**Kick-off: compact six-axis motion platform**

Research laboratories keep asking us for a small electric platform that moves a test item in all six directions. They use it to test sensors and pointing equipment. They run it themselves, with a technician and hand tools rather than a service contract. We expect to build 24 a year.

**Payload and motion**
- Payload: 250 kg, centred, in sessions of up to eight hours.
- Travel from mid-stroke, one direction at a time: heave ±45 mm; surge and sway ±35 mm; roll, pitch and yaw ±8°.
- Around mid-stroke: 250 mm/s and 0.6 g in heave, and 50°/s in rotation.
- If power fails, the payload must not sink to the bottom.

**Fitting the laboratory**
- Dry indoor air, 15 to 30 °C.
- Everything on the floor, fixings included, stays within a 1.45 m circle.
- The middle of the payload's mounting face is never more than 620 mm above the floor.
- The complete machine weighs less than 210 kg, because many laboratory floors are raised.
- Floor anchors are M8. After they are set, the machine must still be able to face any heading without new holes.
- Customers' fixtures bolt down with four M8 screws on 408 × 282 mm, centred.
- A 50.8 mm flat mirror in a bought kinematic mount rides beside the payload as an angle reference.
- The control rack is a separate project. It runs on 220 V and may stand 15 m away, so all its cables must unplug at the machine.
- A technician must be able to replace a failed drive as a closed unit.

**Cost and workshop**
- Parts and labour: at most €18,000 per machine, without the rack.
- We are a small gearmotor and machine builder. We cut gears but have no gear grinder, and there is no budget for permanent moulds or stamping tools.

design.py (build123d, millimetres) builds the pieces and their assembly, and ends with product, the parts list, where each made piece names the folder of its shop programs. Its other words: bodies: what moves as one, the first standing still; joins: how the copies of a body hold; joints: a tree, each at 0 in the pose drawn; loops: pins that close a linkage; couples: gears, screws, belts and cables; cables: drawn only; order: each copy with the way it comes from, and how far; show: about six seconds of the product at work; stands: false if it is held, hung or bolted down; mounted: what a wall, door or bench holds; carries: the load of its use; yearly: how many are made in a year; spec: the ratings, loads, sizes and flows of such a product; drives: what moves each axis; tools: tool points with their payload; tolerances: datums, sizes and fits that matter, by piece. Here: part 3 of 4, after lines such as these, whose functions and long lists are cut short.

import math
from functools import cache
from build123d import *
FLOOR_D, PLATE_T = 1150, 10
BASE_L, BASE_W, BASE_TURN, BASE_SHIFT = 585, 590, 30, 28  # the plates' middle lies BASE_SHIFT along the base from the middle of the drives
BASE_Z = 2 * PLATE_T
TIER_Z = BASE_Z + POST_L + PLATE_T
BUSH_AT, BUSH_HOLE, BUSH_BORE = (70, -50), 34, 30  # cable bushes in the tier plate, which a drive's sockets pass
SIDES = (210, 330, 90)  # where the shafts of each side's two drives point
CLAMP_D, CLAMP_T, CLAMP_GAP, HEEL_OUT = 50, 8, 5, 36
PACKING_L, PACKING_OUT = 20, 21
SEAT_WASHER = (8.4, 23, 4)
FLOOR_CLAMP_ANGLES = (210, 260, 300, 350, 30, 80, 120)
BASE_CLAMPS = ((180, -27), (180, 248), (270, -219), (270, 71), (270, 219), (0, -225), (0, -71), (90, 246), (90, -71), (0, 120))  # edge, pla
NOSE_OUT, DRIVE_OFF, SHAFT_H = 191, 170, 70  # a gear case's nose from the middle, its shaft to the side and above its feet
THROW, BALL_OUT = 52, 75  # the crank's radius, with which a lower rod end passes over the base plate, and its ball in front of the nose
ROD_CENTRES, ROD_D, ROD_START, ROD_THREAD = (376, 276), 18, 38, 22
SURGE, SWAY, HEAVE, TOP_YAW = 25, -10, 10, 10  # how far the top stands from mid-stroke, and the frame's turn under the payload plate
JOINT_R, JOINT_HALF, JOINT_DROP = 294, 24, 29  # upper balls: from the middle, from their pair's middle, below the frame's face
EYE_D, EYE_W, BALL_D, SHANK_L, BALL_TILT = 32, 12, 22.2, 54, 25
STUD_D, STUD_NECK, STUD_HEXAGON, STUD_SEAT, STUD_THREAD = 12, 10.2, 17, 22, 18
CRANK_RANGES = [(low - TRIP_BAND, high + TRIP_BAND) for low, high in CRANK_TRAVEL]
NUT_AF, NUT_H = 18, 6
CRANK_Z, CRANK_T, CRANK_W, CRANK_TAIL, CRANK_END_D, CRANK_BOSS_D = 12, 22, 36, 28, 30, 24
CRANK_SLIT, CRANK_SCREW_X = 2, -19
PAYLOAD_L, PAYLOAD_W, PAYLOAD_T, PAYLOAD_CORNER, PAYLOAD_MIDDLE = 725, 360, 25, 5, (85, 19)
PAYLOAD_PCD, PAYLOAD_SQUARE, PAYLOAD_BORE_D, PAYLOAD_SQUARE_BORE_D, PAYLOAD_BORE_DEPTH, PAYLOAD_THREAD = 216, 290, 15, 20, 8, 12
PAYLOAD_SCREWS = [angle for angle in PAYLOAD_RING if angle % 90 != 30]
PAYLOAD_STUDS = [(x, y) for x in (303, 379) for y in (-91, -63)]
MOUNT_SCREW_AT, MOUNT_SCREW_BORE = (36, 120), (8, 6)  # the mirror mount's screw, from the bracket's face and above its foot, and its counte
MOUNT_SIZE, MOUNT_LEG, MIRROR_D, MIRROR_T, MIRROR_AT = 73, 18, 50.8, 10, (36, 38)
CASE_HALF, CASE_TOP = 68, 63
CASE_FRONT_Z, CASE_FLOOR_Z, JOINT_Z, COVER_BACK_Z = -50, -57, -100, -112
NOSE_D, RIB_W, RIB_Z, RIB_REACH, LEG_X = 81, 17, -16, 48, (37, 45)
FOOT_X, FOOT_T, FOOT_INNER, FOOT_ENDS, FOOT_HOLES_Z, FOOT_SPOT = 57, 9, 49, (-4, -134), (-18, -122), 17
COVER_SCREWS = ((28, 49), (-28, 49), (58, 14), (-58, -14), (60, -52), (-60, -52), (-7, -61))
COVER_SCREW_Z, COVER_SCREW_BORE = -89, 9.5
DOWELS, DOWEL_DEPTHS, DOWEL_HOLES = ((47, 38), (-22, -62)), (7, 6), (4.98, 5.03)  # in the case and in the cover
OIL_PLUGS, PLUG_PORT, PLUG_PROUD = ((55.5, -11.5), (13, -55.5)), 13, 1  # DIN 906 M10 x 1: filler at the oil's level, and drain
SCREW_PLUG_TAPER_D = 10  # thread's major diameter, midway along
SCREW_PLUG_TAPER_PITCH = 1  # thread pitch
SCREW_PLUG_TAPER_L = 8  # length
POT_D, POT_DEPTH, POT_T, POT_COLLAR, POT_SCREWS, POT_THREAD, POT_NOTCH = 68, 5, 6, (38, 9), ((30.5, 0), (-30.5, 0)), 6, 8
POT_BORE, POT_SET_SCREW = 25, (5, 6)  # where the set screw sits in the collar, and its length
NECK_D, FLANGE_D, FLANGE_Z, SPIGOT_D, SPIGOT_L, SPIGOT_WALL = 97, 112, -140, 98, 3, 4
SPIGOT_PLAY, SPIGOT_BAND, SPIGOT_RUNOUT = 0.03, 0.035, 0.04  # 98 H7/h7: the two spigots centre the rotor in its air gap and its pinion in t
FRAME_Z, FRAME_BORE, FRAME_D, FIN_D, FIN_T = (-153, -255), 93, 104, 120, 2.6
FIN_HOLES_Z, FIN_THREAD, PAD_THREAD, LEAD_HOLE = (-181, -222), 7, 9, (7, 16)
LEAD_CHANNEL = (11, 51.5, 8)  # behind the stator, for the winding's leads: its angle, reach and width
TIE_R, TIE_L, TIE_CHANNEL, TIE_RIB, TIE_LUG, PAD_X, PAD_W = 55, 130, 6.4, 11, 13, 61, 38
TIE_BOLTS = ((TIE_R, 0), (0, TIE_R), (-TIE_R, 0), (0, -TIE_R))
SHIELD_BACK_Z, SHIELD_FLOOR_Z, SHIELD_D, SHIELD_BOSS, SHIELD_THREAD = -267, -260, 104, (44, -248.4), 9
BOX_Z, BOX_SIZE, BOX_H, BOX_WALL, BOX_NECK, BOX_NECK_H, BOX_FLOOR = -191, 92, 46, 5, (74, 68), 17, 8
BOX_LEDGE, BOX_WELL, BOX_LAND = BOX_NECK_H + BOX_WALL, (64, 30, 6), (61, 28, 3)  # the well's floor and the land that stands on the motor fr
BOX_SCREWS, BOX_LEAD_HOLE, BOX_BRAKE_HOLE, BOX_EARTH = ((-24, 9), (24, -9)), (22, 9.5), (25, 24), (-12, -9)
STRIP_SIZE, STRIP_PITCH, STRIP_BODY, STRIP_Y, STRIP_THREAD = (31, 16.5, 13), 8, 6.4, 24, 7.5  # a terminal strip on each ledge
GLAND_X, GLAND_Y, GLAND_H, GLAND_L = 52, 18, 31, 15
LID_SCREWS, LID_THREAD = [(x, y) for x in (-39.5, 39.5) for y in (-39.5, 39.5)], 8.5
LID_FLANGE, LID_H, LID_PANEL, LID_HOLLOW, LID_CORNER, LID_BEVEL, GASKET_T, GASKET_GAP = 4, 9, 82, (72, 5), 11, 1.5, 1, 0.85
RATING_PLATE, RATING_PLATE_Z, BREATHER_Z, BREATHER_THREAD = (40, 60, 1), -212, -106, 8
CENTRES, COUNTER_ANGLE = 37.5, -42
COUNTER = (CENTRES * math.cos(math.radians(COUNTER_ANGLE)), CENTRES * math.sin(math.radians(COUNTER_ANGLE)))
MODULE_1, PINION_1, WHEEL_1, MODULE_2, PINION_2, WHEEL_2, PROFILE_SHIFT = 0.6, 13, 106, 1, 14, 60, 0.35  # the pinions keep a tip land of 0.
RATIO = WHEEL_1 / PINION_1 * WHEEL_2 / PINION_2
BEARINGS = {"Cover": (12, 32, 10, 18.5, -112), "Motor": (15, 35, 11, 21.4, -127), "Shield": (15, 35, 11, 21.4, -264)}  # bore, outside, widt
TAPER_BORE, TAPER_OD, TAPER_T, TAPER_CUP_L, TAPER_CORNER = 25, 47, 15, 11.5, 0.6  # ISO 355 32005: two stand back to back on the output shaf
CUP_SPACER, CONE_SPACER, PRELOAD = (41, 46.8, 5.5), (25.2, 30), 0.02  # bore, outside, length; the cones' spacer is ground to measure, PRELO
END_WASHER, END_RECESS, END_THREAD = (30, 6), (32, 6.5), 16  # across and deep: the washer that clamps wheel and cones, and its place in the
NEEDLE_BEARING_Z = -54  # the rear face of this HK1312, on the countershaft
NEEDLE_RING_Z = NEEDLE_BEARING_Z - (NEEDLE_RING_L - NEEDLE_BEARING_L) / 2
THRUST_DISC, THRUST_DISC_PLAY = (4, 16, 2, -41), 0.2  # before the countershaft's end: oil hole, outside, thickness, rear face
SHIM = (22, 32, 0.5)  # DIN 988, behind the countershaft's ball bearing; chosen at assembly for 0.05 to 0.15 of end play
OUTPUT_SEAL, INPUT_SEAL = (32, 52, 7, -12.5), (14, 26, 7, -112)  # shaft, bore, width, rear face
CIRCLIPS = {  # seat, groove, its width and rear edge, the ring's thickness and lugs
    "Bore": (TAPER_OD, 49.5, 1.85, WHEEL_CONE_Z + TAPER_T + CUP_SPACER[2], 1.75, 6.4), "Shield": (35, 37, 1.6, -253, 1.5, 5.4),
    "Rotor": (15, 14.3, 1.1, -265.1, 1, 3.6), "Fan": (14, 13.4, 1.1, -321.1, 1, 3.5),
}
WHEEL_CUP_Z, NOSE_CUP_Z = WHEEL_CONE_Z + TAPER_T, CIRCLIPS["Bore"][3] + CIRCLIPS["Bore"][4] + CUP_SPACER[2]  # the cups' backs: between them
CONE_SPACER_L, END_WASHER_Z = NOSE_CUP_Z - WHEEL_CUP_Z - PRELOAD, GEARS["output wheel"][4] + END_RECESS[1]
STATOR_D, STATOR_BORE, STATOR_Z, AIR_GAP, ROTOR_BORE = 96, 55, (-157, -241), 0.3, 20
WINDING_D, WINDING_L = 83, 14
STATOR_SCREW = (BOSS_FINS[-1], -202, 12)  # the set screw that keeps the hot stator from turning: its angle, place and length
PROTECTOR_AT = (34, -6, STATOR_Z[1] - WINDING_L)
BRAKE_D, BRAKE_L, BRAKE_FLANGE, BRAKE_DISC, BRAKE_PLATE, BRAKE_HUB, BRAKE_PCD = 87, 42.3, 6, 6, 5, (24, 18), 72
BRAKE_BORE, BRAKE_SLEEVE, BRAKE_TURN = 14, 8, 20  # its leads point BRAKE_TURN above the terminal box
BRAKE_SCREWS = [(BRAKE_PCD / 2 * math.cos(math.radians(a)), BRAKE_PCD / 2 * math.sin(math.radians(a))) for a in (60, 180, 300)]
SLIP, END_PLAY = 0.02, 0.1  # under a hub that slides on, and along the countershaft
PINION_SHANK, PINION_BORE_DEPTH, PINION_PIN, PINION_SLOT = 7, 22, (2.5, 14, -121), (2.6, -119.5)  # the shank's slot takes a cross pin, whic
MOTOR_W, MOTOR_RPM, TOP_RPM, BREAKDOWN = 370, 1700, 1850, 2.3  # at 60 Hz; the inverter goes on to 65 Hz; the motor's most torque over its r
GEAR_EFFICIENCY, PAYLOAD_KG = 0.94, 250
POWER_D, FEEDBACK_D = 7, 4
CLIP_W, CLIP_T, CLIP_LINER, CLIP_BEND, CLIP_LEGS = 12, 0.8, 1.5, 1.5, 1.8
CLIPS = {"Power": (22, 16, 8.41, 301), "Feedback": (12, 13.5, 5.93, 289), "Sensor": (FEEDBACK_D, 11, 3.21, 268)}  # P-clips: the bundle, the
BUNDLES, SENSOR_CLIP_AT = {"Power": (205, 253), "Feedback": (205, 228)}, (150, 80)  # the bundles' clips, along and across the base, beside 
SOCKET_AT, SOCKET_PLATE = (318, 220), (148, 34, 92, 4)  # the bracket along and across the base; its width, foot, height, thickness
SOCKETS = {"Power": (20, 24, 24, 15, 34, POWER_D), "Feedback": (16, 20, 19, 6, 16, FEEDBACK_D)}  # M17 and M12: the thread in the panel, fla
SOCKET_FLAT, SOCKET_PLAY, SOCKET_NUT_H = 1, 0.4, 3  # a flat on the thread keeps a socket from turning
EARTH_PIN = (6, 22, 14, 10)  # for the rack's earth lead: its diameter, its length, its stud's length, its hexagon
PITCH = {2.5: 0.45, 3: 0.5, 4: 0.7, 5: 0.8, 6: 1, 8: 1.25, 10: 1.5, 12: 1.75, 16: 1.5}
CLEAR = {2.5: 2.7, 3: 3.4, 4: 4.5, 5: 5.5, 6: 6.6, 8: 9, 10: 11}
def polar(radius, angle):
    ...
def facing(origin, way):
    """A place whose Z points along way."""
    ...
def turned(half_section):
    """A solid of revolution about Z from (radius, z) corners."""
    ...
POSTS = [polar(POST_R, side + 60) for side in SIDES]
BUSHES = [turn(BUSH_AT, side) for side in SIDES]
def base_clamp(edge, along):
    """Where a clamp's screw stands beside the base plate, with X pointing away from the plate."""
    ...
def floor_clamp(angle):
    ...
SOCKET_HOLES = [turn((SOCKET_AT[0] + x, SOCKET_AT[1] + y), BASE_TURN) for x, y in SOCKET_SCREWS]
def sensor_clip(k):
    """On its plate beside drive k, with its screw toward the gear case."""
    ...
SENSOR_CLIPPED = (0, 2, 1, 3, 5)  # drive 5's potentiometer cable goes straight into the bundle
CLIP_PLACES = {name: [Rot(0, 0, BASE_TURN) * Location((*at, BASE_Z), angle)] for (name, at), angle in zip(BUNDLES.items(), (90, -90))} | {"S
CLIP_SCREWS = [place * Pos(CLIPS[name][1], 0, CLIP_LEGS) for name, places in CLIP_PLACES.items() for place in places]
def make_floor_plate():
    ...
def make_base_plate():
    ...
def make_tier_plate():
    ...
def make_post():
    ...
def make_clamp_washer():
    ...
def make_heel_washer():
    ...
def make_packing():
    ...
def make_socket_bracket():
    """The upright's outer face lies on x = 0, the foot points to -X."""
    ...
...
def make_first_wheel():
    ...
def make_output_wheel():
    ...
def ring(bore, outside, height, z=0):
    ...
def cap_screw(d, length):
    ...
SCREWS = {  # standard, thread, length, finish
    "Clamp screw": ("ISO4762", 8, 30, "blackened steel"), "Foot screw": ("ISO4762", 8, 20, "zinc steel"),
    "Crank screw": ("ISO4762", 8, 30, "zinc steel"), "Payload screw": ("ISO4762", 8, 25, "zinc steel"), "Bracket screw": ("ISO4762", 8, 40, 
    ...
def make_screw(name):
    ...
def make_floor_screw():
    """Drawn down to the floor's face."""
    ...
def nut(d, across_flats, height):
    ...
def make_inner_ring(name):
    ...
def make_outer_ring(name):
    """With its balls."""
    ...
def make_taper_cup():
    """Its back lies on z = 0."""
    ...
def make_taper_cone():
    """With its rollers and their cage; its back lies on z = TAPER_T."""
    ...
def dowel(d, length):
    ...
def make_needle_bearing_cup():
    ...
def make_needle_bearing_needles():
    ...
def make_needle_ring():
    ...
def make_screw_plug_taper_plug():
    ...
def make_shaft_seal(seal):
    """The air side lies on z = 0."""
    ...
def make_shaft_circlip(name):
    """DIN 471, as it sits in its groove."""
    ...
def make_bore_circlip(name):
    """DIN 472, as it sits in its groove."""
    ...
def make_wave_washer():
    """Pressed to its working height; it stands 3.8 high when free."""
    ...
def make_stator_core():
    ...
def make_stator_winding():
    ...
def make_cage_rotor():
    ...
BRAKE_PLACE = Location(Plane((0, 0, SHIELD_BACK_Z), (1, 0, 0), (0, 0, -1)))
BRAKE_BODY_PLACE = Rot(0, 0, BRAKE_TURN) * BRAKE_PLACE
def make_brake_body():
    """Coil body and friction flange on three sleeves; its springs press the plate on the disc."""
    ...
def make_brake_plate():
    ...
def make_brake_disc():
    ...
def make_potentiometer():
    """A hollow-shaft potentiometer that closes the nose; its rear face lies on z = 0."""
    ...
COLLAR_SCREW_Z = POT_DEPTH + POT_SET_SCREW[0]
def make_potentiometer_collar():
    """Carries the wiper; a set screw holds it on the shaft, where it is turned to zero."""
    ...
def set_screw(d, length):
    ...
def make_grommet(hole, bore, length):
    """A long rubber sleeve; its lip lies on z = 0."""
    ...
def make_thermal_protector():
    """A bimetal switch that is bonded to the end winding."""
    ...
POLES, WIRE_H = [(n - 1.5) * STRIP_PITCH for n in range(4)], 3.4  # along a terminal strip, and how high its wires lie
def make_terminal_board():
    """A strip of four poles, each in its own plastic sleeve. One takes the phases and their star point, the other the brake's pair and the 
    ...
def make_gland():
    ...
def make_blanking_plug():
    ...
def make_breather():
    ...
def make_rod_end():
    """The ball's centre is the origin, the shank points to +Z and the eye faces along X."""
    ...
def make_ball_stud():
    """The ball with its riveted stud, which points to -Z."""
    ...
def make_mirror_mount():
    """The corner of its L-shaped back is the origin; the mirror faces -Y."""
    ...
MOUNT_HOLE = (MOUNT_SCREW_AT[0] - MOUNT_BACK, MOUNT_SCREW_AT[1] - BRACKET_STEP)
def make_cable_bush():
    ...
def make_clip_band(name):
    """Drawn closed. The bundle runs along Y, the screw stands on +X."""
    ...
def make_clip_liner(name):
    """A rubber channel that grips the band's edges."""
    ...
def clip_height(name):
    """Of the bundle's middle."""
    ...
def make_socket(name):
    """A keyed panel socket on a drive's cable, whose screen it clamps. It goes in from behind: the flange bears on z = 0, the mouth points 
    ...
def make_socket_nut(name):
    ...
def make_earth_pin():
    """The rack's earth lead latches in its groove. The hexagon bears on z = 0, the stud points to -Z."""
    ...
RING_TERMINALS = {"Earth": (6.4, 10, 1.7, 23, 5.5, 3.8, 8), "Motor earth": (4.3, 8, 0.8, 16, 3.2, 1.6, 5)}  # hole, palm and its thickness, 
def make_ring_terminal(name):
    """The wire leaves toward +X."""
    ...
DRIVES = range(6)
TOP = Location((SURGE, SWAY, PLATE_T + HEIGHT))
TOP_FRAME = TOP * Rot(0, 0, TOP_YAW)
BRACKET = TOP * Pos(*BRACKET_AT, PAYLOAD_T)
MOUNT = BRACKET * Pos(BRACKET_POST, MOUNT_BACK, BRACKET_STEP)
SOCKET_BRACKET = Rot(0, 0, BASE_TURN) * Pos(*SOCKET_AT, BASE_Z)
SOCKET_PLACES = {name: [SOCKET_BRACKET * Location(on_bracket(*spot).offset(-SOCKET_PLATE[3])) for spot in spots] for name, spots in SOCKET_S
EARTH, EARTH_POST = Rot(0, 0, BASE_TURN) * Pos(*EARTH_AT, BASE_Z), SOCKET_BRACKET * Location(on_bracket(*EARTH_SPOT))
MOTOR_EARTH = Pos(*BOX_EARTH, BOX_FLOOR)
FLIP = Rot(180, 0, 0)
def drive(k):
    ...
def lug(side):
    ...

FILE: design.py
def upper_ball(k):
    return lug(SIDES[k // 2]) * LUG_BALLS[k % 2]


def reaching(k, ball):
    """The crank's angle above the horizontal at which its rod reaches a ball."""
    x, y, z = (drive(k).inverse() * ball).position
    reach = math.hypot(x, y)
    return math.degrees(math.atan2(y, x) - math.acos((reach**2 + (z - BALL_OUT) ** 2 + THROW**2 - ROD_CENTRES[k % 2] ** 2) / (2 * THROW * reach)))


@cache
def crank_angle(k):
    return reaching(k, upper_ball(k))


def counter_angle(k):
    return COUNTER_ANGLE + 180 + 180 / PINION_2 - twist_to("counter pinion", "output wheel") - (crank_angle(k) - COUNTER_ANGLE) * WHEEL_2 / PINION_2


def output(k):
    return drive(k) * Rot(0, 0, crank_angle(k))


def counter(k):
    return drive(k) * Pos(*COUNTER) * Rot(0, 0, counter_angle(k))


def rotor(k):
    return drive(k) * Rot(0, 0, COUNTER_ANGLE + 180 / PINION_1 - twist_to("motor pinion", "first wheel") - (counter_angle(k) - COUNTER_ANGLE - 180) * WHEEL_1 / PINION_1)


def terminal_box(k):
    return drive(k) * PAD_PLACE


def lower_ball(k):
    return output(k) * Pos(0, 0, CRANK_Z) * CRANK_BALL


def rod_end(ball, other):
    """At a ball, pointing to the other one, with the eye square to its stud as far as the rod allows."""
    along, stud = (other.position - ball.position).normalized(), Plane(ball).z_dir
    return Location(Plane(ball.position, stud - along * stud.dot(along), along))


def rod_ends(k):
    return rod_end(lower_ball(k), upper_ball(k)), rod_end(upper_ball(k), lower_ball(k))


def bearing_at(name):
    return Pos(0, 0, BEARINGS[name][4])


def in_front(name):
    """A circlip that stands in front of what it holds."""
    return Pos(0, 0, CIRCLIPS[name][3])


def behind(name):
    return Pos(0, 0, CIRCLIPS[name][3] + CIRCLIPS[name][2]) * FLIP


def counter_seat(k):
    return drive(k) * Pos(*COUNTER)


FEET = [facing((x, FOOT_T - SHAFT_H, z), (0, 1, 0)) for x in (-FOOT_X, FOOT_X) for z in FOOT_HOLES_Z]
FOOT_WASHER = (8.4, 16, 1.6)  # ISO 7089
LOCK_T = 0.5  # a DIN 137 spring washer, pressed flat
BRACKET_EARTH = EARTH_POST * Pos(0, 0, -SOCKET_PLATE[3]) * FLIP  # the earth lead's other end, behind the bracket
EARTH_SEATS, MOTOR_EARTH_SEAT = [place * Pos(0, 0, RING_TERMINALS["Earth"][2]) for place in (EARTH, BRACKET_EARTH)], MOTOR_EARTH * Pos(0, 0, RING_TERMINALS["Motor earth"][2])
CLAMPS = [Pos(0, 0, PLATE_T) * floor_clamp(angle) for angle in FLOOR_CLAMP_ANGLES] + [Pos(0, 0, BASE_Z) * base_clamp(*clamp) for clamp in BASE_CLAMPS]
FLOOR_CLAMPS, PLATE_CLAMPS = CLAMPS[: len(FLOOR_CLAMP_ANGLES)], CLAMPS[len(FLOOR_CLAMP_ANGLES) :]
LID = Pos(0, 0, BOX_H + GASKET_GAP)
NOSE_TAPER, WHEEL_TAPER, WHEEL_END = Pos(0, 0, NOSE_CUP_Z), Pos(0, 0, WHEEL_CUP_Z) * FLIP, Pos(0, 0, END_WASHER_Z) * FLIP


def each(piece, frame, *places):
    """Copies of a piece in every drive: frame gives a drive's place, places lie within it."""
    return [frame(k) * place * piece for k in DRIVES for place in places or [Location()]]


def copies(piece, places):
    return [place * piece for place in places]


if __name__ == "__main__":
    assembly = Compound(children=[
        Location((0, 0, 0)) * make_floor_plate(),  # Floor plate-1
        Location((0, 0, PLATE_T)) * make_base_plate(),  # Base plate-1
        Location((0, 0, TIER_Z - PLATE_T)) * make_tier_plate(),  # Tier plate-1
        *copies(make_post(), [Pos(*post, BASE_Z) for post in POSTS]),  # Post
        *copies(make_screw("Post screw"), [Pos(*post, z) * way for z, way in ((PLATE_T, FLIP), (TIER_Z, Location())) for post in POSTS]),  # Post screw
        *copies(make_clamp_washer(), CLAMPS),  # Clamp washer
        *copies(ring(*SEAT_WASHER), [clamp * Pos(0, 0, CLAMP_T) for clamp in PLATE_CLAMPS]),  # Seat washer
        *copies(ring(*FOOT_WASHER), [clamp * Pos(0, 0, CLAMP_T) for clamp in FLOOR_CLAMPS]),  # Floor washer
        *copies(make_heel_washer(), [clamp * Pos(HEEL_OUT, 0, -PLATE_T) for clamp in FLOOR_CLAMPS]),  # Heel washer
        *copies(make_packing(), [clamp * Pos(PACKING_OUT, 0, -PLATE_T / 2) for clamp in PLATE_CLAMPS]),  # Packing
        *copies(make_floor_screw(), [clamp * Pos(0, 0, CLAMP_T + FOOT_WASHER[2]) for clamp in FLOOR_CLAMPS]),  # Floor screw
        *copies(make_screw("Clamp screw"), [clamp * Pos(0, 0, CLAMP_T + SEAT_WASHER[2]) for clamp in PLATE_CLAMPS]),  # Clamp screw
        *each(make_gear_case(), drive),  # Gear case

        *each(make_gear_cover(), drive),  # Gear cover
        *each(make_motor_frame(), drive),  # Motor frame
        *each(make_rear_shield(), drive),  # Rear shield
        *each(make_fan_cowl(), drive, COWL_PLACE),  # Fan cowl
        *each(make_rating_plate(), drive, Location(Plane((0, PAD_X, RATING_PLATE_Z), (1, 0, 0), (0, 1, 0)))),  # Rating plate
        *each(make_breather(), drive, facing((0, CASE_TOP, BREATHER_Z), (0, 1, 0))),  # Breather
        *each(make_screw_plug_taper_plug(), drive, *[Pos(*at, CASE_FRONT_Z + PLUG_PROUD) for at in OIL_PLUGS]),  # Oil plug
        *each(dowel(5, 12), drive, *[Pos(*at, JOINT_Z - DOWEL_DEPTHS[1]) for at in DOWELS]),  # Dowel
        *each(make_screw("Cover screw"), drive, *[Pos(*at, COVER_SCREW_Z) for at in COVER_SCREWS]),  # Cover screw
        *each(cap_screw(5, TIE_L), drive, *[Pos(*at, SHIELD_BACK_Z) * FLIP for at in TIE_BOLTS]),  # Tie bolt
        *each(make_screw("Cowl screw"), drive, *COWL_SCREWS),  # Cowl screw
        *each(ring(*FOOT_WASHER), drive, *FEET),  # Foot washer
        *each(make_screw("Foot screw"), drive, *[foot * Pos(0, 0, FOOT_WASHER[2]) for foot in FEET]),  # Foot screw
        *each(make_output_shaft(), output),  # Output shaft
        *each(make_output_wheel(), output),  # Output wheel
        *each(parallel_key("crank"), output, key_place("crank"), key_place("output wheel")),  # Output key
        *each(make_end_washer(), output, WHEEL_END),  # End washer
        *each(make_screw("End screw"), output, WHEEL_END * Pos(0, 0, END_WASHER[1])),  # End screw
        *each(make_taper_cone(), output, NOSE_TAPER),  # Nose bearing inner ring
        *each(make_taper_cup(), drive, NOSE_TAPER),  # Nose bearing outer ring
        *each(make_taper_cone(), output, WHEEL_TAPER),  # Wheel bearing inner ring
        *each(make_taper_cup(), drive, WHEEL_TAPER),  # Wheel bearing outer ring
        *each(make_cone_spacer(), output, Pos(0, 0, WHEEL_CUP_Z + PRELOAD / 2)),  # Cone spacer
        *each(make_cup_spacer(), drive, NOSE_TAPER * FLIP, Pos(0, 0, WHEEL_CUP_Z)),  # Cup spacer
        *each(make_bore_circlip("Bore"), drive, in_front("Bore")),  # Bore circlip
        *each(make_shaft_seal(OUTPUT_SEAL), drive, Pos(0, 0, OUTPUT_SEAL[3] + OUTPUT_SEAL[2]) * FLIP),  # Output seal
        *each(make_potentiometer(), drive, Pos(0, 0, -POT_DEPTH)),  # Potentiometer
        *each(make_potentiometer_collar(), output, Pos(0, 0, -POT_DEPTH)),  # Potentiometer collar
        *each(make_screw("Potentiometer screw"), drive, *[Pos(*at, POT_T - POT_DEPTH) for at in POT_SCREWS]),  # Potentiometer screw
        *each(set_screw(3, POT_SET_SCREW[1]), output, facing((0, (POT_BORE - SLIP) / 2 + POT_SET_SCREW[1], POT_SET_SCREW[0]), (0, 1, 0))),  # Collar screw
        *each(make_countershaft(), counter),  # Countershaft
        *each(make_first_wheel(), counter),  # First wheel
        *each(parallel_key("first wheel"), counter, key_place("first wheel")),  # Counter key
        *each(make_thrust_disc(), counter_seat, Pos(0, 0, THRUST_DISC[3])),  # Thrust disc
        *each(make_needle_bearing_needles(), counter, Pos(0, 0, NEEDLE_BEARING_Z)),  # Case bearing needles
        *each(make_needle_ring(), counter, Pos(0, 0, NEEDLE_RING_Z)),  # Needle ring
        *each(make_needle_bearing_cup(), counter_seat, Pos(0, 0, NEEDLE_BEARING_Z)),  # Case bearing cup
        *each(make_inner_ring("Cover"), counter, bearing_at("Cover")),  # Cover bearing inner ring
        *each(make_outer_ring("Cover"), counter_seat, bearing_at("Cover")),  # Cover bearing outer ring
        *each(ring(*SHIM), counter_seat, bearing_at("Cover") * FLIP),  # Shim
        *each(make_shaft_seal(INPUT_SEAL), drive, Pos(0, 0, INPUT_SEAL[3])),  # Input seal
        *each(make_rotor_shaft(), rotor),  # Rotor shaft
        *each(make_motor_pinion(), rotor),  # Motor pinion
        *each(dowel(*PINION_PIN[:2]), rotor, PINION_PIN_PLACE * Pos(0, 0, -PINION_PIN[1] / 2)),  # Pinion pin
        *each(make_cage_rotor(), rotor),  # Cage rotor
        *each(make_stator_core(), drive),  # Stator core
        *each(make_stator_winding(), drive),  # Stator winding
        *each(set_screw(4, STATOR_SCREW[2]), drive, STATOR_HOLE * Pos(0, 0, STATOR_SCREW[2] - STATOR_HOLE_L)),  # Stator screw
        *each(make_thermal_protector(), drive, Pos(*PROTECTOR_AT)),  # Thermal protector
        *each(make_inner_ring("Motor"), rotor, bearing_at("Motor")),  # Motor bearing inner ring
        *each(make_outer_ring("Motor"), drive, bearing_at("Motor")),  # Motor bearing outer ring
        *each(make_inner_ring("Shield"), rotor, bearing_at("Shield")),  # Shield bearing inner ring
        *each(make_outer_ring("Shield"), drive, bearing_at("Shield")),  # Shield bearing outer ring
        *each(make_bore_circlip("Shield"), drive, in_front("Shield")),  # Shield circlip
        *each(make_shaft_circlip("Rotor"), rotor, behind("Rotor")),  # Rotor circlip
        *each(make_wave_washer(), drive, bearing_at("Motor") * Pos(0, 0, BEARINGS["Motor"][2])),  # Wave washer
        *each(make_brake_body(), drive, BRAKE_BODY_PLACE),  # Brake body
        *each(make_brake_plate(), drive, BRAKE_BODY_PLACE),  # Brake plate
        *each(make_brake_disc(), rotor, BRAKE_PLACE),  # Brake disc
        *each(parallel_key("brake"), rotor, key_place("brake")),  # Brake key
        *each(make_screw("Brake screw"), drive, *[BRAKE_BODY_PLACE * Pos(*at, BRAKE_L) for at in BRAKE_SCREWS]),  # Brake screw
        *each(make_fan(), rotor),  # Fan
        *each(make_shaft_circlip("Fan"), rotor, Rot(0, 0, 90) * behind("Fan")),  # Fan circlip
        *each(make_pad_gasket(), drive, PAD_PLACE),  # Pad gasket
        *each(make_terminal_box(), terminal_box),  # Terminal box
        *each(ring(5.3, 11, LOCK_T), terminal_box, *[Pos(*at, BOX_FLOOR) for at in BOX_SCREWS]),  # Box screw washer
        *each(make_screw("Box screw"), terminal_box, *[Pos(*at, BOX_FLOOR + LOCK_T) for at in BOX_SCREWS]),  # Box screw
        *each(make_grommet(LEAD_HOLE[0], 5, BOX_FLOOR + 7), terminal_box, Pos(*BOX_LEAD_HOLE, BOX_FLOOR)),  # Lead grommet
        *each(make_grommet(CLEAR[5], 3, BOX_LEDGE), terminal_box, Pos(*BOX_BRAKE_HOLE, BOX_LEDGE)),  # Brake grommet
        *each(make_terminal_board(), terminal_box, *[Pos(0, y, BOX_LEDGE) for y in (-STRIP_Y, STRIP_Y)]),  # Terminal board
        *each(make_screw("Terminal screw"), terminal_box, *[Pos(*at, BOX_LEDGE + STRIP_BODY) for at in STRIP_HOLES]),  # Terminal screw
        *each(make_ring_terminal("Motor earth"), terminal_box, MOTOR_EARTH),  # Motor earth terminal
        *each(ring(4.3, 9, LOCK_T), terminal_box, MOTOR_EARTH_SEAT),  # Earth screw washer
        *each(make_screw("Earth screw"), terminal_box, MOTOR_EARTH_SEAT * Pos(0, 0, LOCK_T)),  # Earth screw
        *each(make_gland(), terminal_box, GLAND_PLACES[0]),  # Cable gland
        *each(make_blanking_plug(), terminal_box, GLAND_PLACES[1]),  # Blanking plug
        *each(make_lid_gasket(), terminal_box, Pos(0, 0, BOX_H)),  # Lid gasket
        *each(make_terminal_lid(), terminal_box, LID),  # Terminal lid
        *each(make_screw("Lid screw"), terminal_box, *[LID * Pos(*at, LID_FLANGE) for at in LID_SCREWS]),  # Lid screw
        *each(make_crank(), output, Pos(0, 0, CRANK_Z)),  # Crank
        *each(make_screw("Crank screw"), output, facing((CRANK_SCREW_X, CRANK_W / 2, CRANK_Z + CRANK_T / 2), (0, 1, 0))),  # Crank screw
        *copies(make_ball_stud(), [ball(k) for k in DRIVES for ball in (lower_ball, upper_ball)]),  # Ball stud
        *copies(make_rod_end(), [end for k in DRIVES for end in rod_ends(k)]),  # Rod end
        *copies(nut(STUD_D, NUT_AF, NUT_H), [end * Pos(0, 0, ROD_START - NUT_H) for k in DRIVES for end in rod_ends(k)]),  # Jam nut
        *copies(make_long_rod(), [rod_ends(k)[0] * Pos(0, 0, ROD_START) for k in DRIVES[::2]]),  # Long rod
        *copies(make_short_rod(), [rod_ends(k)[0] * Pos(0, 0, ROD_START) for k in DRIVES[1::2]]),  # Short rod
        *copies(make_joint_lug(), [lug(side) for side in SIDES]),  # Joint lug
        TOP_FRAME * make_top_frame(),  # Top frame-1
        *copies(make_screw("Lug screw"), [TOP_FRAME * Pos(*at) for at in TOP_LUG_HOLES]),  # Lug screw
        TOP * make_payload_plate(),  # Payload plate-1
        *copies(make_screw("Payload screw"), [TOP * Pos(*polar(PAYLOAD_PCD / 2, angle), PAYLOAD_T - PAYLOAD_BORE_DEPTH) for angle in PAYLOAD_SCREWS]),  # Payload screw
        *copies(make_screw("Stop screw"), [TOP * Pos(*at, PAYLOAD_T) for at in PAYLOAD_STUDS]),  # Stop screw
        BRACKET * make_mirror_bracket(),  # Mirror bracket-1
        *copies(make_screw("Bracket screw"), [TOP * Pos(*at) * FLIP for at in BRACKET_HOLES]),  # Bracket screw
        MOUNT * make_mirror_mount(),  # Mirror mount-1
        MOUNT * facing((MIRROR_AT[0], -1, MIRROR_AT[1]), (0, 1, 0)) * turned([(0, 0), (MIRROR_D / 2, 0), (MIRROR_D / 2, MIRROR_T), (0, MIRROR_T)]),  # Mirror-1
        BRACKET * facing((MOUNT_SCREW_BORE[1], *MOUNT_SCREW_AT), (-1, 0, 0)) * make_screw("Mount screw"),  # Mount screw-1
        *copies(make_cable_bush(), [Pos(*at, TIER_Z) for at in BUSHES]),  # Cable bush
        *copies(make_clip_band("Power"), CLIP_PLACES["Power"]),  # Power clip
        *copies(make_clip_liner("Power"), CLIP_PLACES["Power"]),  # Power clip liner
        *copies(make_clip_band("Feedback"), CLIP_PLACES["Feedback"]),  # Feedback clip
        *copies(make_clip_liner("Feedback"), CLIP_PLACES["Feedback"]),  # Feedback clip liner
        *copies(make_clip_band("Sensor"), CLIP_PLACES["Sensor"]),  # Sensor clip
        *copies(make_clip_liner("Sensor"), CLIP_PLACES["Sensor"]),  # Sensor clip liner
        *copies(make_screw("Clip screw"), CLIP_SCREWS),  # Clip screw
        SOCKET_BRACKET * make_socket_bracket(),  # Socket bracket-1
        *copies(make_screw("Socket bracket screw"), [Pos(*at, BASE_Z + SOCKET_PLATE[3]) for at in SOCKET_HOLES]),  # Socket bracket screw
        *copies(make_socket("Power"), SOCKET_PLACES["Power"]),  # Power socket
        *copies(make_socket_nut("Power"), [place * Pos(0, 0, SOCKET_PLATE[3]) for place in SOCKET_PLACES["Power"]]),  # Power socket nut
        *copies(make_socket("Feedback"), SOCKET_PLACES["Feedback"]),  # Feedback socket
        *copies(make_socket_nut("Feedback"), [place * Pos(0, 0, SOCKET_PLATE[3]) for place in SOCKET_PLACES["Feedback"]]),  # Feedback socket nut
        *copies(make_ring_terminal("Earth"), [EARTH, BRACKET_EARTH]),  # Earth terminal
        *copies(ring(6.4, 12, LOCK_T), [*EARTH_SEATS, EARTH_POST]),  # Earth stud washer
        EARTH_SEATS[0] * Pos(0, 0, LOCK_T) * make_screw("Earth stud"),  # Earth stud-1
        EARTH_POST * Pos(0, 0, LOCK_T) * make_earth_pin(),  # Earth pin-1
        EARTH_SEATS[1] * Pos(0, 0, LOCK_T) * nut(6, 10, 5.2),  # Earth nut-1
    ])


def point(place, *at):
    return [round(v, 4) for v in (place * Pos(*at or (0, 0, 0))).position]


def way(place, *along):
    return [round(v, 6) for v in ((place * Pos(*along)).position - place.position).normalized()]


def named(k, *pieces):
    """The copies of these pieces in drive k; (name, count) where a drive has several."""
    counted = [(piece, 1) if isinstance(piece, str) else piece for piece in pieces]
    return [f"{name}-{k * count + n + 1}" for name, count in counted for n in range(count)]


def rings(*bearings):
    return [f"{bearing} bearing {part} ring" for bearing in bearings for part in ("inner", "outer")]


def put(names, come_from=(0, 0, 1), travel=60, **more):
    return {"put": names, "from": list(come_from), "travel": travel, **more}


def rod_name(k):
    return f"{('Long', 'Short')[k % 2]} rod-{k // 2 + 1}"


def gearmotor_steps(k):
    """A gearmotor is built aside: the gear case first, then the motor on it. It is wired and filled there, and its two cables end in its sockets."""
    front, rear, up, left = (way(drive(k), *axis) for axis in ((0, 0, 1), (0, 0, -1), (0, 1, 0), (1, 0, 0)))
    crank_key, wheel_key, front_spacer, rear_spacer = named(k, ("Output key", 2), ("Cup spacer", 2))
    return [
        put(named(k, "Gear case")),
        put(named(k, "Thrust disc"), rear),
        put(named(k, "Case bearing cup", "Case bearing needles"), rear),
        put(named(k, "Bore circlip"), front),
        put([front_spacer], front),
        put(named(k, "Nose bearing outer ring"), front),
        put([rear_spacer], rear, 80),
        put(named(k, "Wheel bearing outer ring"), rear, 80),
        {"group": f"output shaft {k + 1}", "steps": [put(named(k, "Output shaft")), put(named(k, "Nose bearing inner ring"), rear, 80), put(named(k, "Cone spacer"), rear)]},
        put([f"@output shaft {k + 1}"], front, 100),
        put(named(k, "Wheel bearing inner ring"), rear, 80),
        {"put": [wheel_key], "path": [[8 * v for v in way(output(k), 1, 0, 0)], [90 * v for v in rear]]},
        put(named(k, "Output wheel"), rear, 80),
        put(named(k, "End washer"), rear),
        put(named(k, "End screw"), rear, 80),
        put(named(k, "Output seal"), front),
        {"group": f"countershaft {k + 1}", "steps": [
            put(named(k, "Countershaft")), put(named(k, "Counter key"), way(counter(k), 1, 0, 0), 10), put(named(k, "First wheel"), rear, 30), put(named(k, *rings("Cover")), rear, 20),
            put(named(k, "Needle ring"), front, 20)]},
        put([f"@countershaft {k + 1}"], rear, 90, lead=gear_lead("counter pinion"), at=point(counter(k))),
        put(named(k, ("Dowel", 2)), rear, 20),
        {"group": f"gear cover {k + 1}", "steps": [put(named(k, "Gear cover")), put(named(k, "Input seal", "Shim"), front, 30)]},
        put([f"@gear cover {k + 1}"], rear),
        put(named(k, ("Cover screw", len(COVER_SCREWS))), front, 130),
        put(named(k, "Wave washer"), rear, 50),
        {"group": f"stator {k + 1}", "steps": [
            put(named(k, "Motor frame")), put(named(k, "Stator core", "Stator winding"), front, 120), put(named(k, "Stator screw"), way(drive(k) * STATOR_HOLE, 0, 0, 1), 25),
            put(named(k, "Thermal protector"), rear, 10), put(named(k, "Rating plate"), up, 10)]},
        put([f"@stator {k + 1}"], rear, 30),
        {"group": f"rotor {k + 1}", "steps": [
            put(named(k, "Rotor shaft")), put(named(k, "Pinion pin"), way(rotor(k), 1, 0, 0), 20), put(named(k, "Motor pinion"), front, 30),
            put(named(k, "Cage rotor"), rear, 170), put(named(k, *rings("Motor")), front),
            {"group": f"shield {k + 1}", "steps": [put(named(k, "Rear shield")), put(named(k, *rings("Shield")), front, 30), put(named(k, "Shield circlip"), front, 30)]},
            put([f"@shield {k + 1}"], rear, 90), put(named(k, "Rotor circlip"), rear, 70), put(named(k, "Brake key"), way(rotor(k), 1, 0, 0), 10)]},
        put([f"@rotor {k + 1}"], rear, 180, lead=gear_lead("motor pinion"), at=point(rotor(k))),
        put(named(k, ("Tie bolt", 4)), rear, 140),
        put(named(k, "Brake body", "Brake plate", "Brake disc"), rear, 70),
        put(named(k, ("Brake screw", 3)), rear, 70),
        put(named(k, "Fan"), rear),
        put(named(k, "Fan circlip"), rear, 20),
        put(named(k, "Fan cowl"), rear, 80),
        *[put([screw], way(drive(k) * place, 0, 0, 1), 15) for screw, place in zip(named(k, ("Cowl screw", 4)), COWL_SCREWS)],
        put(named(k, "Pad gasket"), left, 10),
        put(named(k, "Terminal box"), left, 20),
        put(named(k, ("Box screw washer", 2), "Motor earth terminal", "Lead grommet", "Brake grommet"), left, 80),
        put(named(k, ("Box screw", 2), "Earth screw washer"), left),
        put(named(k, "Earth screw"), left),
        put(named(k, ("Terminal board", 2)), left),
        put(named(k, ("Terminal screw", 4)), left),
        put(named(k, "Cable gland", "Blanking plug"), rear, 25),
        put(named(k, "Lid gasket"), left, 10),
        put(named(k, "Terminal lid"), left, 10),
        put(named(k, ("Lid screw", 4)), left, 20),
        put(named(k, ("Oil plug", 2)), front),  # on thread sealant; 0.16 l of ISO VG 220 gear oil goes in before the upper plug, up to its hole
        put(named(k, "Breather"), up, 15),
        put(named(k, "Potentiometer", "Potentiometer collar"), front),
        put(named(k, ("Potentiometer screw", 2)), front),
        put(named(k, "Collar screw"), way(output(k), 0, 1, 0), 15),
        put([crank_key], way(output(k), 1, 0, 0), 10),
    ]


def mounting_steps(k):
    return [{"group": f"drive {k + 1}", "steps": gearmotor_steps(k)}, put([f"@drive {k + 1}"], travel=160), put(named(k, ("Foot washer", 4)), travel=130), put(named(k, ("Foot screw", 4)), travel=150)]


def rod_steps(k):
    """A rod is set to length; then its upper stud is screwed into the lug, and its lower one into the crank."""
    steps = [put([rod_name(k)])]
    for n, end in enumerate(rod_ends(k), 2 * k + 1):
        steps += [{"group": f"rod end {n}", "steps": [put([f"Rod end-{n}", f"Ball stud-{n}"]), put([f"Jam nut-{n}"], way(end, 0, 0, 1), 30)]}, put([f"@rod end {n}"], way(end, 0, 0, -1), 20)]
    return [{"group": f"rod {k + 1}", "steps": steps}, put([f"@rod {k + 1}"], way(upper_ball(k), 0, 0, 1), 30), put(named(k, "Crank"), way(lower_ball(k), 0, 0, -1), 30)]


def linkage_steps(n):
    """A side's lug, rods and cranks are joined on the bench, where the studs get their full torque; then both cranks slide onto their shafts."""
    pair = DRIVES[2 * n : 2 * n + 2]
    return [{"group": f"linkage {n + 1}", "steps": [put([f"Joint lug-{n + 1}"]), *[step for k in pair for step in rod_steps(k)]]},
            put([f"@linkage {n + 1}"], way(drive(pair[0]), 0, 0, 1), 40), *[put(named(k, "Crank screw"), way(output(k), 0, 1, 0), 45) for k in pair]]


def drive_joins(k):
    pressed = [("Nose bearing inner ring", "Output shaft"), ("Wheel bearing inner ring", "Output shaft"), ("Output wheel", "Output shaft"),
               ("Nose bearing outer ring", "Gear case"), ("Wheel bearing outer ring", "Gear case"), ("Case bearing cup", "Gear case"), ("Needle ring", "Countershaft"),
               ("Cover bearing inner ring", "Countershaft"), ("First wheel", "Countershaft"), ("Motor bearing inner ring", "Rotor shaft"), ("Shield bearing inner ring", "Rotor shaft"),
               ("Cage rotor", "Rotor shaft"), ("Motor pinion", "Rotor shaft"), ("Pinion pin", "Rotor shaft"), ("Stator core", "Motor frame"), ("Output seal", "Gear case"), ("Input seal", "Gear cover")]
    return [*[[*named(k, *pair), "press"] for pair in pressed], *[[pin, *named(k, "Gear case"), "press"] for pin in named(k, ("Dowel", 2))],
            [*named(k, "Crank", "Output shaft"), "clamp"], [*named(k, "Rating plate", "Motor frame"), "glue"], [*named(k, "Thermal protector", "Stator winding"), "glue"],
            *[[*named(k, grommet, "Terminal box"), "press"] for grommet in ("Lead grommet", "Brake grommet")]]


def ball_joint(name, on, moves, ball, end, sense=1):
    """It turns about the eye's axis. Its range is what the rod end has left to each side of the pose as drawn; sense is -1 where the stud moves."""
    stud, eye = Plane(ball).z_dir, Plane(end).x_dir
    tilt = eye.cross(min((Vector(1, 0, 0), Vector(0, 1, 0), Vector(0, 0, 1)), key=lambda axis: round(abs(eye.dot(axis)), 6))).normalized()
    square = [sense * math.degrees(math.asin(eye.cross(stud).dot(axis))) for axis in (tilt, eye.cross(tilt))]
    return {"name": name, "type": "ball", "on": on, "moves": moves, "at": point(ball), "axis": way(end, 1, 0, 0),
            "range": {"turn": [-180, 180], **{word: [round(middle + side * BALL_TILT, 1) for side in (-1, 1)] for word, middle in zip(("tilt", "lean"), square)}}}


def cable(d, finish, *runs):
    """runs: a place, then points and directions within it."""
    return {"d": d, "finish": finish, "through": [["base", point(place, *at), way(place, *along)] for place, *points in runs for at, along in points]}


LANE_Y, FLAT_Y, FLAT_ALONG, FLAT_ORDER = 150, 205, 110, (2, 3, 4, 5, 1, 0)  # the bundles begin between drives 3 and 5, and lie flat behind cowl 3
LANES = {"Power": (-77, -80, 248), "Feedback": (-52, -46, 214)}  # a bundle's middle at those three places
WAYS = {  # for each drive: its cable's place in the bundle, and a point and direction on its way there
    "Power": (
        (5, (-34, 58, 28), (-6, 8, 1)), (1, (-18, 90, 62), (-11, 5, -6)), (0, (-40, 106, 37), (-11, 6, 2)),
        (3, (-86, 55, 62), (0, 9, -7)), (4, (-75, 14, 24), (2, 8, 0)), (2, (-10, 3, 31), (-6, 10, -3))),
    "Feedback": (
        (4, (-46, -32, 22), (0, 9, 0)), (3, (-72, 58, 62), (2, 9, -8)), (5, (65, 46, 22), (-11, 5, 0)),
        (1, (-2, 11, 37), (-3, 8, -3)), (2, (-84, 206, 31), (13, 9, -1)), (0, (7, 85, 60), (-8, 4, -7))),
}


def to_socket(name, k):
    """Over the base into the bundle, round drive 3, through the clip and into the drive's own socket."""
    (n, *over), d = WAYS[name][k], SOCKETS[name][5]
    (right, up), (lane, flat_x, flat_across), (along, across) = polar(d, 60 * n), LANES[name], BUNDLES[name]
    level, floor, beside = BASE_Z + clip_height(name) + up, BASE_Z + d / 2 + 0.2, (FLAT_ORDER.index(n) - 2.5) * (d + 0.2)
    return ((Location(), over, *[(at, (0, 1, 0)) for at in ((lane + right, LANE_Y, level), (flat_x + beside, FLAT_Y, floor)) if at[1] > over[0][1]]),
            (Rot(0, 0, BASE_TURN), ((FLAT_ALONG, flat_across - beside, floor), (1, 0, 0)), *[((along + end * CLIP_W / 2, across - right, level), (1, 0, 0)) for end in (-1, 1)]),
            (SOCKET_PLACES[name][n], *[((0, 0, z), (0, 0, 1)) for z in (-SOCKETS[name][4], -6)]))


def drive_cables(k):
    side, tier = SIDES[k // 2], k % 2
    here, before, box, floor = Rot(0, 0, side), Rot(0, 0, side - 120), terminal_box(k), BASE_Z + POWER_D / 2 + 0.5
    wire, inner = BOX_LEDGE + WIRE_H, STRIP_Y - STRIP_SIZE[1] / 2  # the height of the strips' wires, and their inner sides
    power = [(box, ((POLES[-1] + 4, -STRIP_Y, GLAND_H + 1), (1, 0.3, 0)), ((GLAND_X - GLAND_L, -GLAND_Y, GLAND_H), (1, 0, 0)), ((GLAND_X + 21, -GLAND_Y, GLAND_H), (1, 0, 0)))]
    inward = 1 if tier else -1
    feedback = [(drive(k), ((0, -POT_D / 2, -2), (0, -1, 0)), ((0, -NOSE_D / 2 - 1, -2), (0, -1, 0)), ((inward * 15, -56, -2), (inward, 0, 0)), ((inward * 64, -54, -2), (inward, 0, 0)))]
    if k in SENSOR_CLIPPED:
        feedback.append((sensor_clip(k), *[((0, -inward * end * CLIP_W / 2, clip_height("Sensor")), (0, -inward, 0)) for end in (-1, 1)]))
    x, y = BUSH_AT
    if tier:
        power += [(here, ((-102, -52, 250), (0, 1, -0.6))), (before, ((x + 1.5, y + 3, TIER_Z - 2), (0, 0, -1)), ((x + 1.5, y + 3, 150), (0, 0, -1)))]
        feedback.append((here, ((x + 13, y - 14, 221), (-1, 0.35, 0)), ((x - 3, y - 5, TIER_Z + 2), (0, 0, -1)), ((x - 3, y - 5, 150), (0, 0, -1))))
    else:
        power.append((here, ((-97, 264, 48), (0, 0, -1)), ((-72, 263, floor), (1, -0.15, 0)), ((-34, 222, floor), (0, -1, 0)), ((-32, 120, floor), (0, -1, 0))))
    brake_x, brake_y = BOX_BRAKE_HOLE
    brake = ((drive(k), ((*polar(BRAKE_D / 2 - 2, BRAKE_TURN), -292), (*polar(1, BRAKE_TURN), 0)), ((51, 20, -278), (0, 0, 1)), ((50.5, 21.5, -250), (0, 0, 1))),
             (box, ((brake_x + 12, brake_y - 1.5, -10.5), (-1, 0, 0)), ((brake_x, brake_y, 1), (0, 0, 1)), ((brake_x, brake_y, BOX_LEDGE + 1), (0, 0, 1)),
              ((brake_x - 5, inner - 4, GLAND_H + 2), (-0.6, -1, 0)), ((POLES[-1] - 2, inner - 1, wire), (0, 1, -0.5))))
    channel = polar(LEAD_CHANNEL[1] - 1.7, LEAD_CHANNEL[0])
    leads = ((drive(k), ((*polar(WINDING_D / 2, LEAD_CHANNEL[0]), STATOR_Z[1] - 9), (1, 0, 0.2)), ((*channel, STATOR_Z[1]), (0, 0, 1)), ((*channel, BOX_Z - BOX_LEAD_HOLE[0] - 7), (0, 0, 1))),
             (box, ((*BOX_LEAD_HOLE, -5), (0, 0, 1)), ((*BOX_LEAD_HOLE, BOX_FLOOR + 3), (0, 0, 1)), ((POLES[1], -inner, wire), (0, -1, 0))))
    guard = ((drive(k), ((PROTECTOR_AT[0], PROTECTOR_AT[1] + 8, PROTECTOR_AT[2] - 2), (0.3, 1, 0)), ((41, 10, STATOR_Z[1] - 14), (0.4, 0.2, 1)), ((*polar(WINDING_D / 2 + 2, LEAD_CHANNEL[0] + 2), STATOR_Z[1] - 8), (0.3, -0.2, 1))),)
    earth = ((box, ((GLAND_X - GLAND_L + 1, POWER_D / 2 - GLAND_Y, GLAND_H), (-1, 0.1, 0)), ((15, -9, 19), (-0.4, 0, -1))), (box * MOTOR_EARTH, *[((x, 0, 1.6), (-1, 0, 0)) for x in (17, 9)]))
    return [cable(POWER_D, "dark red rubber", *power, *to_socket("Power", k)), cable(FEEDBACK_D, "black rubber", *feedback, *to_socket("Feedback", k)),
            cable(3, "red rubber", *brake), cable(3.2, "black rubber", *leads), cable(1.5, "white rubber", *guard), cable(1.6, "green rubber", *earth)]

def made(material, finish, threads=()):
    return {"material": material, "finish": finish, **({"threads": list(threads)} if threads else {})}


def bought(name, material, finish, grams, **more):
    return {"bought": name, "material": material, "finish": finish, "grams": grams, **more}


def thread(male, d, pitch, start, end):
    return {"male": male, "d": d, "pitch": pitch, "from": list(start), "to": list(end)}


STEEL, ALUMINIUM, CAST, GEAR_STEEL = "mild steel S235", "aluminium 6061-T6", "aluminium A356", "case-hardening steel 16MnCr5"
BLACK, SILVER = "#141414 paint", "#bdb9b2 paint"
MADE = {
    "Floor plate": made(ALUMINIUM, "aluminium"), "Base plate": made(STEEL, BLACK), "Tier plate": made(STEEL, BLACK), "Post": made(STEEL, BLACK),
    "Clamp washer": made(STEEL, "zinc steel"), "Heel washer": made(STEEL, "zinc steel"), "Packing": made(STEEL, "zinc steel"), "Socket bracket": made(STEEL, BLACK),
    "Gear case": made(CAST, SILVER), "Gear cover": made(CAST, SILVER), "Motor frame": made("aluminium 6063-T6", "aluminium"), "Rear shield": made(ALUMINIUM, "aluminium"),
    "Fan cowl": made("steel DC01", "#8d918f paint"), "Fan": made("PA12", "black plastic"), "Rating plate": made("aluminium 5052-H32", BLACK),
    "Terminal box": made(CAST, SILVER), "Terminal lid": made(ALUMINIUM, SILVER), "Lid gasket": made("rubber NBR", "black rubber"), "Pad gasket": made("rubber NBR", "black rubber"),
    "Output shaft": made("alloy steel 42CrMo4", "bright steel"), "Countershaft": made(GEAR_STEEL, "bright steel"), "Rotor shaft": made("steel C45", "bright steel"),
    "Motor pinion": made(GEAR_STEEL, "bright steel"), "First wheel": made(GEAR_STEEL, "bright steel"), "Output wheel": made(GEAR_STEEL, "bright steel"), "Thrust disc": made("phosphor bronze", "bronze"),
    "Cup spacer": made("steel C45", "bright steel"), "Cone spacer": made("steel C45", "bright steel"), "End washer": made("steel C45", "bright steel"),
    "Crank": made("steel C45", "blackened steel"), "Long rod": made(STEEL, BLACK), "Short rod": made(STEEL, BLACK),
    "Joint lug": made("steel C45", "blackened steel"), "Top frame": made(STEEL, BLACK), "Payload plate": made(ALUMINIUM, "aluminium"), "Mirror bracket": made(ALUMINIUM, "aluminium"),
}
MOTOR_NM = MOTOR_W / (MOTOR_RPM * math.pi / 30)
# The core is that of a long frame 63 motor. At 60 Hz its air gap bears 5.2 kPa, as that of a standard 0.37 kW motor (110 x 62) does at 50 Hz.
MOTOR = "frameless induction motor 96 x 84, three-phase 220 V 0.37 kW at 60 Hz, 2.1 N m, 1700 rpm, 1.9 A, class F"
BRAKE = "spring-applied brake 4 N m, 24 V, bore 14, 87 x 42.3, flange"
POTENTIOMETER = "hollow-shaft potentiometer 10k, conductive plastic, 360 degrees without stop, bore 25"
ROD_END = "rod end M12 with ball stud, male, right-hand, tilts 25 degrees, hardened stud for 4 kN across it, thread lock on the stud"
SOCKET_KINDS = {"Power": "circular panel connector M17, 3 + PE + 5 pins, 630 V 14 A, crimp contacts to 1 mm2, screen clamp, rear mount with nut",
                "Feedback": "circular panel connector M12 A, 3 pins, screened, rear mount with nut"}
P_CLIP = "P-clip {} mm, band 12 wide, rubber-lined steel, M5"
TAPER_BEARING = f"taper roller bearing 32005, {TAPER_BORE} x {TAPER_OD} x {TAPER_T}"
CASE_BEARING = "drawn cup needle bearing HK1312, 13 x 19 x 12"
BALL_BEARINGS = {"Cover": "6201", "Motor": "6202", "Shield": "6202"}
DRY_SCREWS = ("Earth stud", "Earth screw", "Box screw")  # these carry current, as the earth pin does: each has a spring washer, on a seat that is masked from the paint; the others have thread lock
BOUGHT = {
    **{name: {"bought": f"{standard} M{d}x{length}" + " thread lock" * (name not in DRY_SCREWS), "finish": finish} for name, (standard, d, length, finish) in SCREWS.items()},
    **{name: {"bought": f"BEARING {size}"} for bearing, size in BALL_BEARINGS.items() for name in rings(bearing)},
    **{name: bought(TAPER_BEARING, "bearing steel 100Cr6", "bright steel", grams) for bearing in ("Nose", "Wheel") for name, grams in zip(rings(bearing), (74, 36))},
    "Foot washer": {"bought": "ISO7089 M8"}, "Floor washer": {"bought": "ISO7089 M8", "finish": "blackened steel"}, "Dowel": {"bought": "ISO2338 5x12"}, "Jam nut": {"bought": f"ISO4035 M{STUD_D}", "finish": "brass"},
    "Earth screw washer": {"bought": "DIN137 M4"}, "Box screw washer": {"bought": "DIN137 M5"}, "Earth stud washer": {"bought": "DIN137 M6"}, "Earth nut": {"bought": "ISO4032 M6"}, "Pinion pin": {"bought": "ISO2338 2.5x14"},
    "Case bearing cup": bought(CASE_BEARING, "case-hardened sheet steel", "bright steel", 5.5), "Case bearing needles": bought(CASE_BEARING, "bearing steel 100Cr6 needles in a steel cage", "bright steel", 4.5),
    "Needle ring": bought("hardened and ground inner ring IR 10 x 13 x 12.5", "bearing steel 100Cr6", "bright steel", 5.2),
    "Shim": bought("shim ring 22 x 32 x 0.5, steel, DIN 988", "spring steel", "bright steel", 1.7),
    "Oil plug": bought("taper screw plug DIN906 M10x1, steel, hexagon socket 5", STEEL, "blackened steel", 3.9,
                       threads=[{**thread(True, SCREW_PLUG_TAPER_D, SCREW_PLUG_TAPER_PITCH, (0, 0, 0), (0, 0, -SCREW_PLUG_TAPER_L)), "taper": "1:16"}]),
    "Floor screw": bought("M8 socket screw with drop-in floor anchor; what lies in the floor is not drawn", "bolt steel 23MnB4", "blackened steel", 14),
    "Tie bolt": bought(f"motor tie bolt M5 x {TIE_L}, socket head, 8.8, thread lock", "bolt steel 23MnB4", "zinc steel", 22, threads=[thread(True, 5, 0.8, (0, 0, 22 - TIE_L), (0, 0, -TIE_L))]),
    "Seat washer": bought("thick washer DIN 6340 8.4 x 23 x 4", "steel C45", "zinc steel", 11),
    "Output key": bought("parallel key DIN6885 A 6 x 6 x 18, steel C45", "steel C45", "bright steel", 4.7),
    "Counter key": bought("parallel key DIN6885 A 4 x 4 x 12, steel C45", "steel C45", "bright steel", 1.4),
    "Brake key": bought("parallel key DIN6885 A 5 x 5 x 16, steel C45", "steel C45", "bright steel", 2.9),
    **{f"{name} circlip": bought(f"{'bore circlip DIN 472' if groove > d else 'shaft circlip DIN 471'} {d} x {thick}, groove {groove} x {width}", "spring steel", "blackened spring steel", grams, flexible=True)
       for (name, (d, groove, width, _, thick, _)), grams in zip(CIRCLIPS.items(), (6.5, 3.3, 0.7, 0.65))},
    "Wave washer": bought("wave spring washer for bearing 6202, 34.6 x 29 x 0.4, 60 N", "spring steel", "bright steel", 0.9, flexible=True),
    "Output seal": bought("rotary shaft seal 32 x 52 x 7, type A, nbr", "rubber NBR", "black rubber", 18),
    "Input seal": bought("rotary shaft seal 14 x 26 x 7, type A, nbr", "rubber NBR", "black rubber", 5.5),
    "Stator core": bought(MOTOR, "electrical steel M400-50A", "dark grey steel", 2390),
    "Stator winding": bought(MOTOR, "copper", "copper", 760),
    "Cage rotor": bought(MOTOR, "electrical steel M400-50A", "aluminium", 1190),
    "Thermal protector": bought("thermal protector 150 C, normally closed, 250 V 2.5 A, with leads", "PBT-GF30", "white plastic", 2),
    "Lead grommet": bought("rubber sleeve grommet, hole 7, bore 5", "rubber EPDM", "black rubber", 1), "Brake grommet": bought("rubber sleeve grommet, hole 5.5, bore 3", "rubber EPDM", "black rubber", 0.5),
    "Brake body": bought(BRAKE, STEEL, "zinc steel", 876), "Brake plate": bought(BRAKE, STEEL, "nitrided grey steel", 207),
    "Brake disc": bought(BRAKE, "steel hub, aluminium disc with linings", "black linings", 80),
    "Potentiometer": bought(POTENTIOMETER, "PBT-GF30", "black plastic", 28), "Potentiometer collar": bought(POTENTIOMETER, ALUMINIUM, "#3a3a3c paint", 22, threads=[thread(False, 3, 0.5, (0, POT_COLLAR[0] / 2, COLLAR_SCREW_Z), (0, POT_BORE / 2, COLLAR_SCREW_Z))]),
    "Collar screw": {"bought": f"ISO4026 M3x{POT_SET_SCREW[1]} thread lock"}, "Stator screw": {"bought": f"ISO4026 M4x{STATOR_SCREW[2]} thread lock"},
    "Terminal board": bought("terminal strip, 4 poles, 2.5 mm2, 450 V, 24 A", "PA6", "white plastic", 8.8),
    "Cable gland": bought("brass EMC cable gland M16 x 1.5, long thread, for screened cable 4.5 to 9", "brass C360", "nickel", 24, threads=[thread(True, 16, 1.5, (0, 0, 0), (0, 0, -GLAND_L))]),
    "Blanking plug": bought("brass blanking plug M16 x 1.5", "brass C360", "brass", 14, threads=[thread(True, 16, 1.5, (0, 0, 0), (0, 0, -7))]),
    "Breather": bought("brass breather valve M5", "brass C360", "brass", 4, threads=[thread(True, 5, 0.8, (0, 0, 0), (0, 0, -5))]),
    "Rod end": bought(ROD_END, "zinc steel", "brass", 76, threads=[thread(True, STUD_D, PITCH[STUD_D], (0, 0, SHANK_L), (0, 0, 24))]),
    "Ball stud": bought(ROD_END, "bearing steel 100Cr6", "chrome", 74, threads=[thread(True, STUD_D, PITCH[STUD_D], (0, 0, -STUD_SEAT), (0, 0, -STUD_SEAT - STUD_THREAD))]),
    "Mirror mount": bought("kinematic mirror mount for 50.8 mm optics", ALUMINIUM, BLACK, 260, threads=[thread(False, 4, 0.7, (0, *MOUNT_HOLE), (MOUNT_LEG / 2, *MOUNT_HOLE))]),
    "Mirror": bought("plane mirror 50.8 x 10", "glass", "#c9c6bc paint", 50),
    "Cable bush": bought("cable bush 34, bore 30, for a 10 mm plate", "PA6", "black plastic", 3.5),
    **{f"{name} clip": bought(P_CLIP.format(CLIPS[name][0]), "zinc steel", "zinc steel", grams, flexible=True) for name, grams in zip(CLIPS, (8.2, 5.9, 3.9))},
    **{f"{name} clip liner": bought(P_CLIP.format(CLIPS[name][0]), "rubber", "black rubber", grams, flexible=True) for name, grams in zip(CLIPS, (2.3, 1.3, 0.5))},
    **{f"{name} socket": bought(kind, "brass C360", "nickel", grams, threads=[thread(True, SOCKETS[name][0], 1.5, (0, 0, 0), (0, 0, SOCKET_PLATE[3] + SOCKETS[name][3]))]) for (name, kind), grams in zip(SOCKET_KINDS.items(), (60, 20))},
    **{f"{name} socket nut": bought(kind, "brass C360", "nickel", grams, threads=[thread(False, SOCKETS[name][0], 1.5, (0, 0, 0), (0, 0, SOCKET_NUT_H))]) for (name, kind), grams in zip(SOCKET_KINDS.items(), (4.6, 2.8))},
    "Earth pin": bought("equipotential bonding pin DIN 42801, 6 mm, with M6 stud, for the latching socket of a 6 mm2 earth lead", "brass C360", "nickel", 11, threads=[thread(True, 6, PITCH[6], (0, 0, 0), (0, 0, -EARTH_PIN[2]))]),
    "Earth terminal": bought("bare ring terminal 6 mm2, M6", "copper", "tin", 2.7), "Motor earth terminal": bought("bare ring terminal DIN 46234 4-1, 0.5 to 1 mm2, M4", "copper", "tin", 0.6),
}


def numbered(name, count, first=1):
    return [f"{name}-{n}" for n in range(first, first + count)]


def pose(seconds, surge=0, sway=0, heave=0, roll=0, pitch=0, yaw=0):
    middle = TOP * Pos(0, 0, -JOINT_DROP)
    motion = Pos(surge - SURGE, sway - SWAY, heave - HEAVE) * middle * Rot(roll, pitch, yaw) * middle.inverse()
    return {"move": {f"crank {k + 1}": round(reaching(k, motion * upper_ball(k)) - crank_angle(k), 1) for k in DRIVES}, "seconds": seconds}


def dowel_features(half):
    """The dowels' holes in the gear case (0) or its cover (1)."""
    return [{"at": [*at, JOINT_Z + (3, -3)[half]], "d": DOWEL_HOLES[half], "position": 0.02} for at in DOWELS]


def spigot_feature(z):
    """The spigot of the gear cover or the rear shield, which runs true to the bearing seat inside it."""
    return {"at": [0, 0, z], "d": SPIGOT_D - SPIGOT_PLAY, "size": [round(SPIGOT_PLAY - SPIGOT_BAND, 3), SPIGOT_PLAY], "position": SPIGOT_RUNOUT}


SPIGOTS_Z = FRAME_Z[0] - SPIGOT_L / 2, FRAME_Z[1] + SPIGOT_L / 2
CRANK_NM = MOTOR_NM * RATIO * GEAR_EFFICIENCY

product = {
    "name": "6-DOF motion platform",
    "yearly": 24,
    "pieces": {**{name: {"folder": name.lower().replace(" ", "_"), **piece} for name, piece in MADE.items()}, **BOUGHT},
    "bodies": {
        "base": ["Floor plate-1"],
        **{f"crank {k + 1}": [*named(k, "Output shaft", "Output wheel", ("Output key", 2), "End washer", "End screw", "Cone spacer", "Nose bearing inner ring", "Wheel bearing inner ring", "Potentiometer collar", "Collar screw", "Crank", "Crank screw"), f"Ball stud-{2 * k + 1}"] for k in DRIVES},
        **{f"countershaft {k + 1}": named(k, "Countershaft", "First wheel", "Counter key", "Case bearing needles", "Needle ring", "Cover bearing inner ring") for k in DRIVES},
        **{f"rotor {k + 1}": named(k, "Rotor shaft", "Motor pinion", "Pinion pin", "Cage rotor", "Motor bearing inner ring", "Shield bearing inner ring", "Rotor circlip", "Brake disc", "Brake key", "Fan", "Fan circlip") for k in DRIVES},
        **{f"rod {k + 1}": [rod_name(k), *named(k, ("Rod end", 2), ("Jam nut", 2))] for k in DRIVES},
        "top": ["Top frame-1", *numbered("Joint lug", 3), *numbered("Lug screw", len(TOP_LUG_HOLES)), *[f"Ball stud-{2 * k + 2}" for k in DRIVES], "Payload plate-1", *numbered("Payload screw", len(PAYLOAD_SCREWS)),
                *numbered("Stop screw", len(PAYLOAD_STUDS)), "Mirror bracket-1", *numbered("Bracket screw", 2), "Mirror mount-1", "Mirror-1", "Mount screw-1"],
    },
    # The stator and the cage are shrunk in. The hardened wheels and the pinion are oiled and pressed home cold, 0.02 tight, with 16 kN at most. Shaft seals, grommets and bushes are drawn as fitted, without their oversize
    "joins": [*[join for k in DRIVES for join in drive_joins(k)], *[[bush, "Tier plate-1", "press"] for bush in numbered("Cable bush", 3)], ["Mirror-1", "Mirror mount-1", "glue"],
              *[[packing, "Floor plate-1", "rests"] for packing in numbered("Packing", len(PLATE_CLAMPS))]],
    # The controller keeps the top within 50 mm of mid-stroke sideways, counting 2 mm for each degree of yaw. The watchdog trips at 60, where the short rods still clear the cowls by 3 mm.
    # Each of the twelve balls tilts 25 degrees from square to its stud. A rated move asks for 11, and no mix of crank angles short of a trip for more than 21.
    "joints": [
        *[{"name": f"crank {k + 1}", "type": "hinge", "on": "base", "moves": f"crank {k + 1}", "at": point(output(k), 0, 0, -37), "axis": way(drive(k), 0, 0, 1),
           "range": [round(end - crank_angle(k), 1) for end in CRANK_RANGES[k % 2]]} for k in DRIVES],
        *[{"name": f"{name} {k + 1}", "type": "hinge", "on": "base", "moves": f"{name} {k + 1}", "at": point(place(k), 0, 0, z), "axis": way(drive(k), 0, 0, 1)}
          for name, place, z in (("countershaft", counter, -80), ("rotor", rotor, -190)) for k in DRIVES],
        *[ball_joint(f"lower ball {k + 1}", f"crank {k + 1}", f"rod {k + 1}", lower_ball(k), rod_ends(k)[0]) for k in DRIVES],
        ball_joint("upper ball 1", "rod 1", "top", upper_ball(0), rod_ends(0)[1], -1),
    ],
    "loops": [{"between": [f"rod {k + 1}", "top"], "type": "ball", "at": point(upper_ball(k))} for k in DRIVES[1:]],
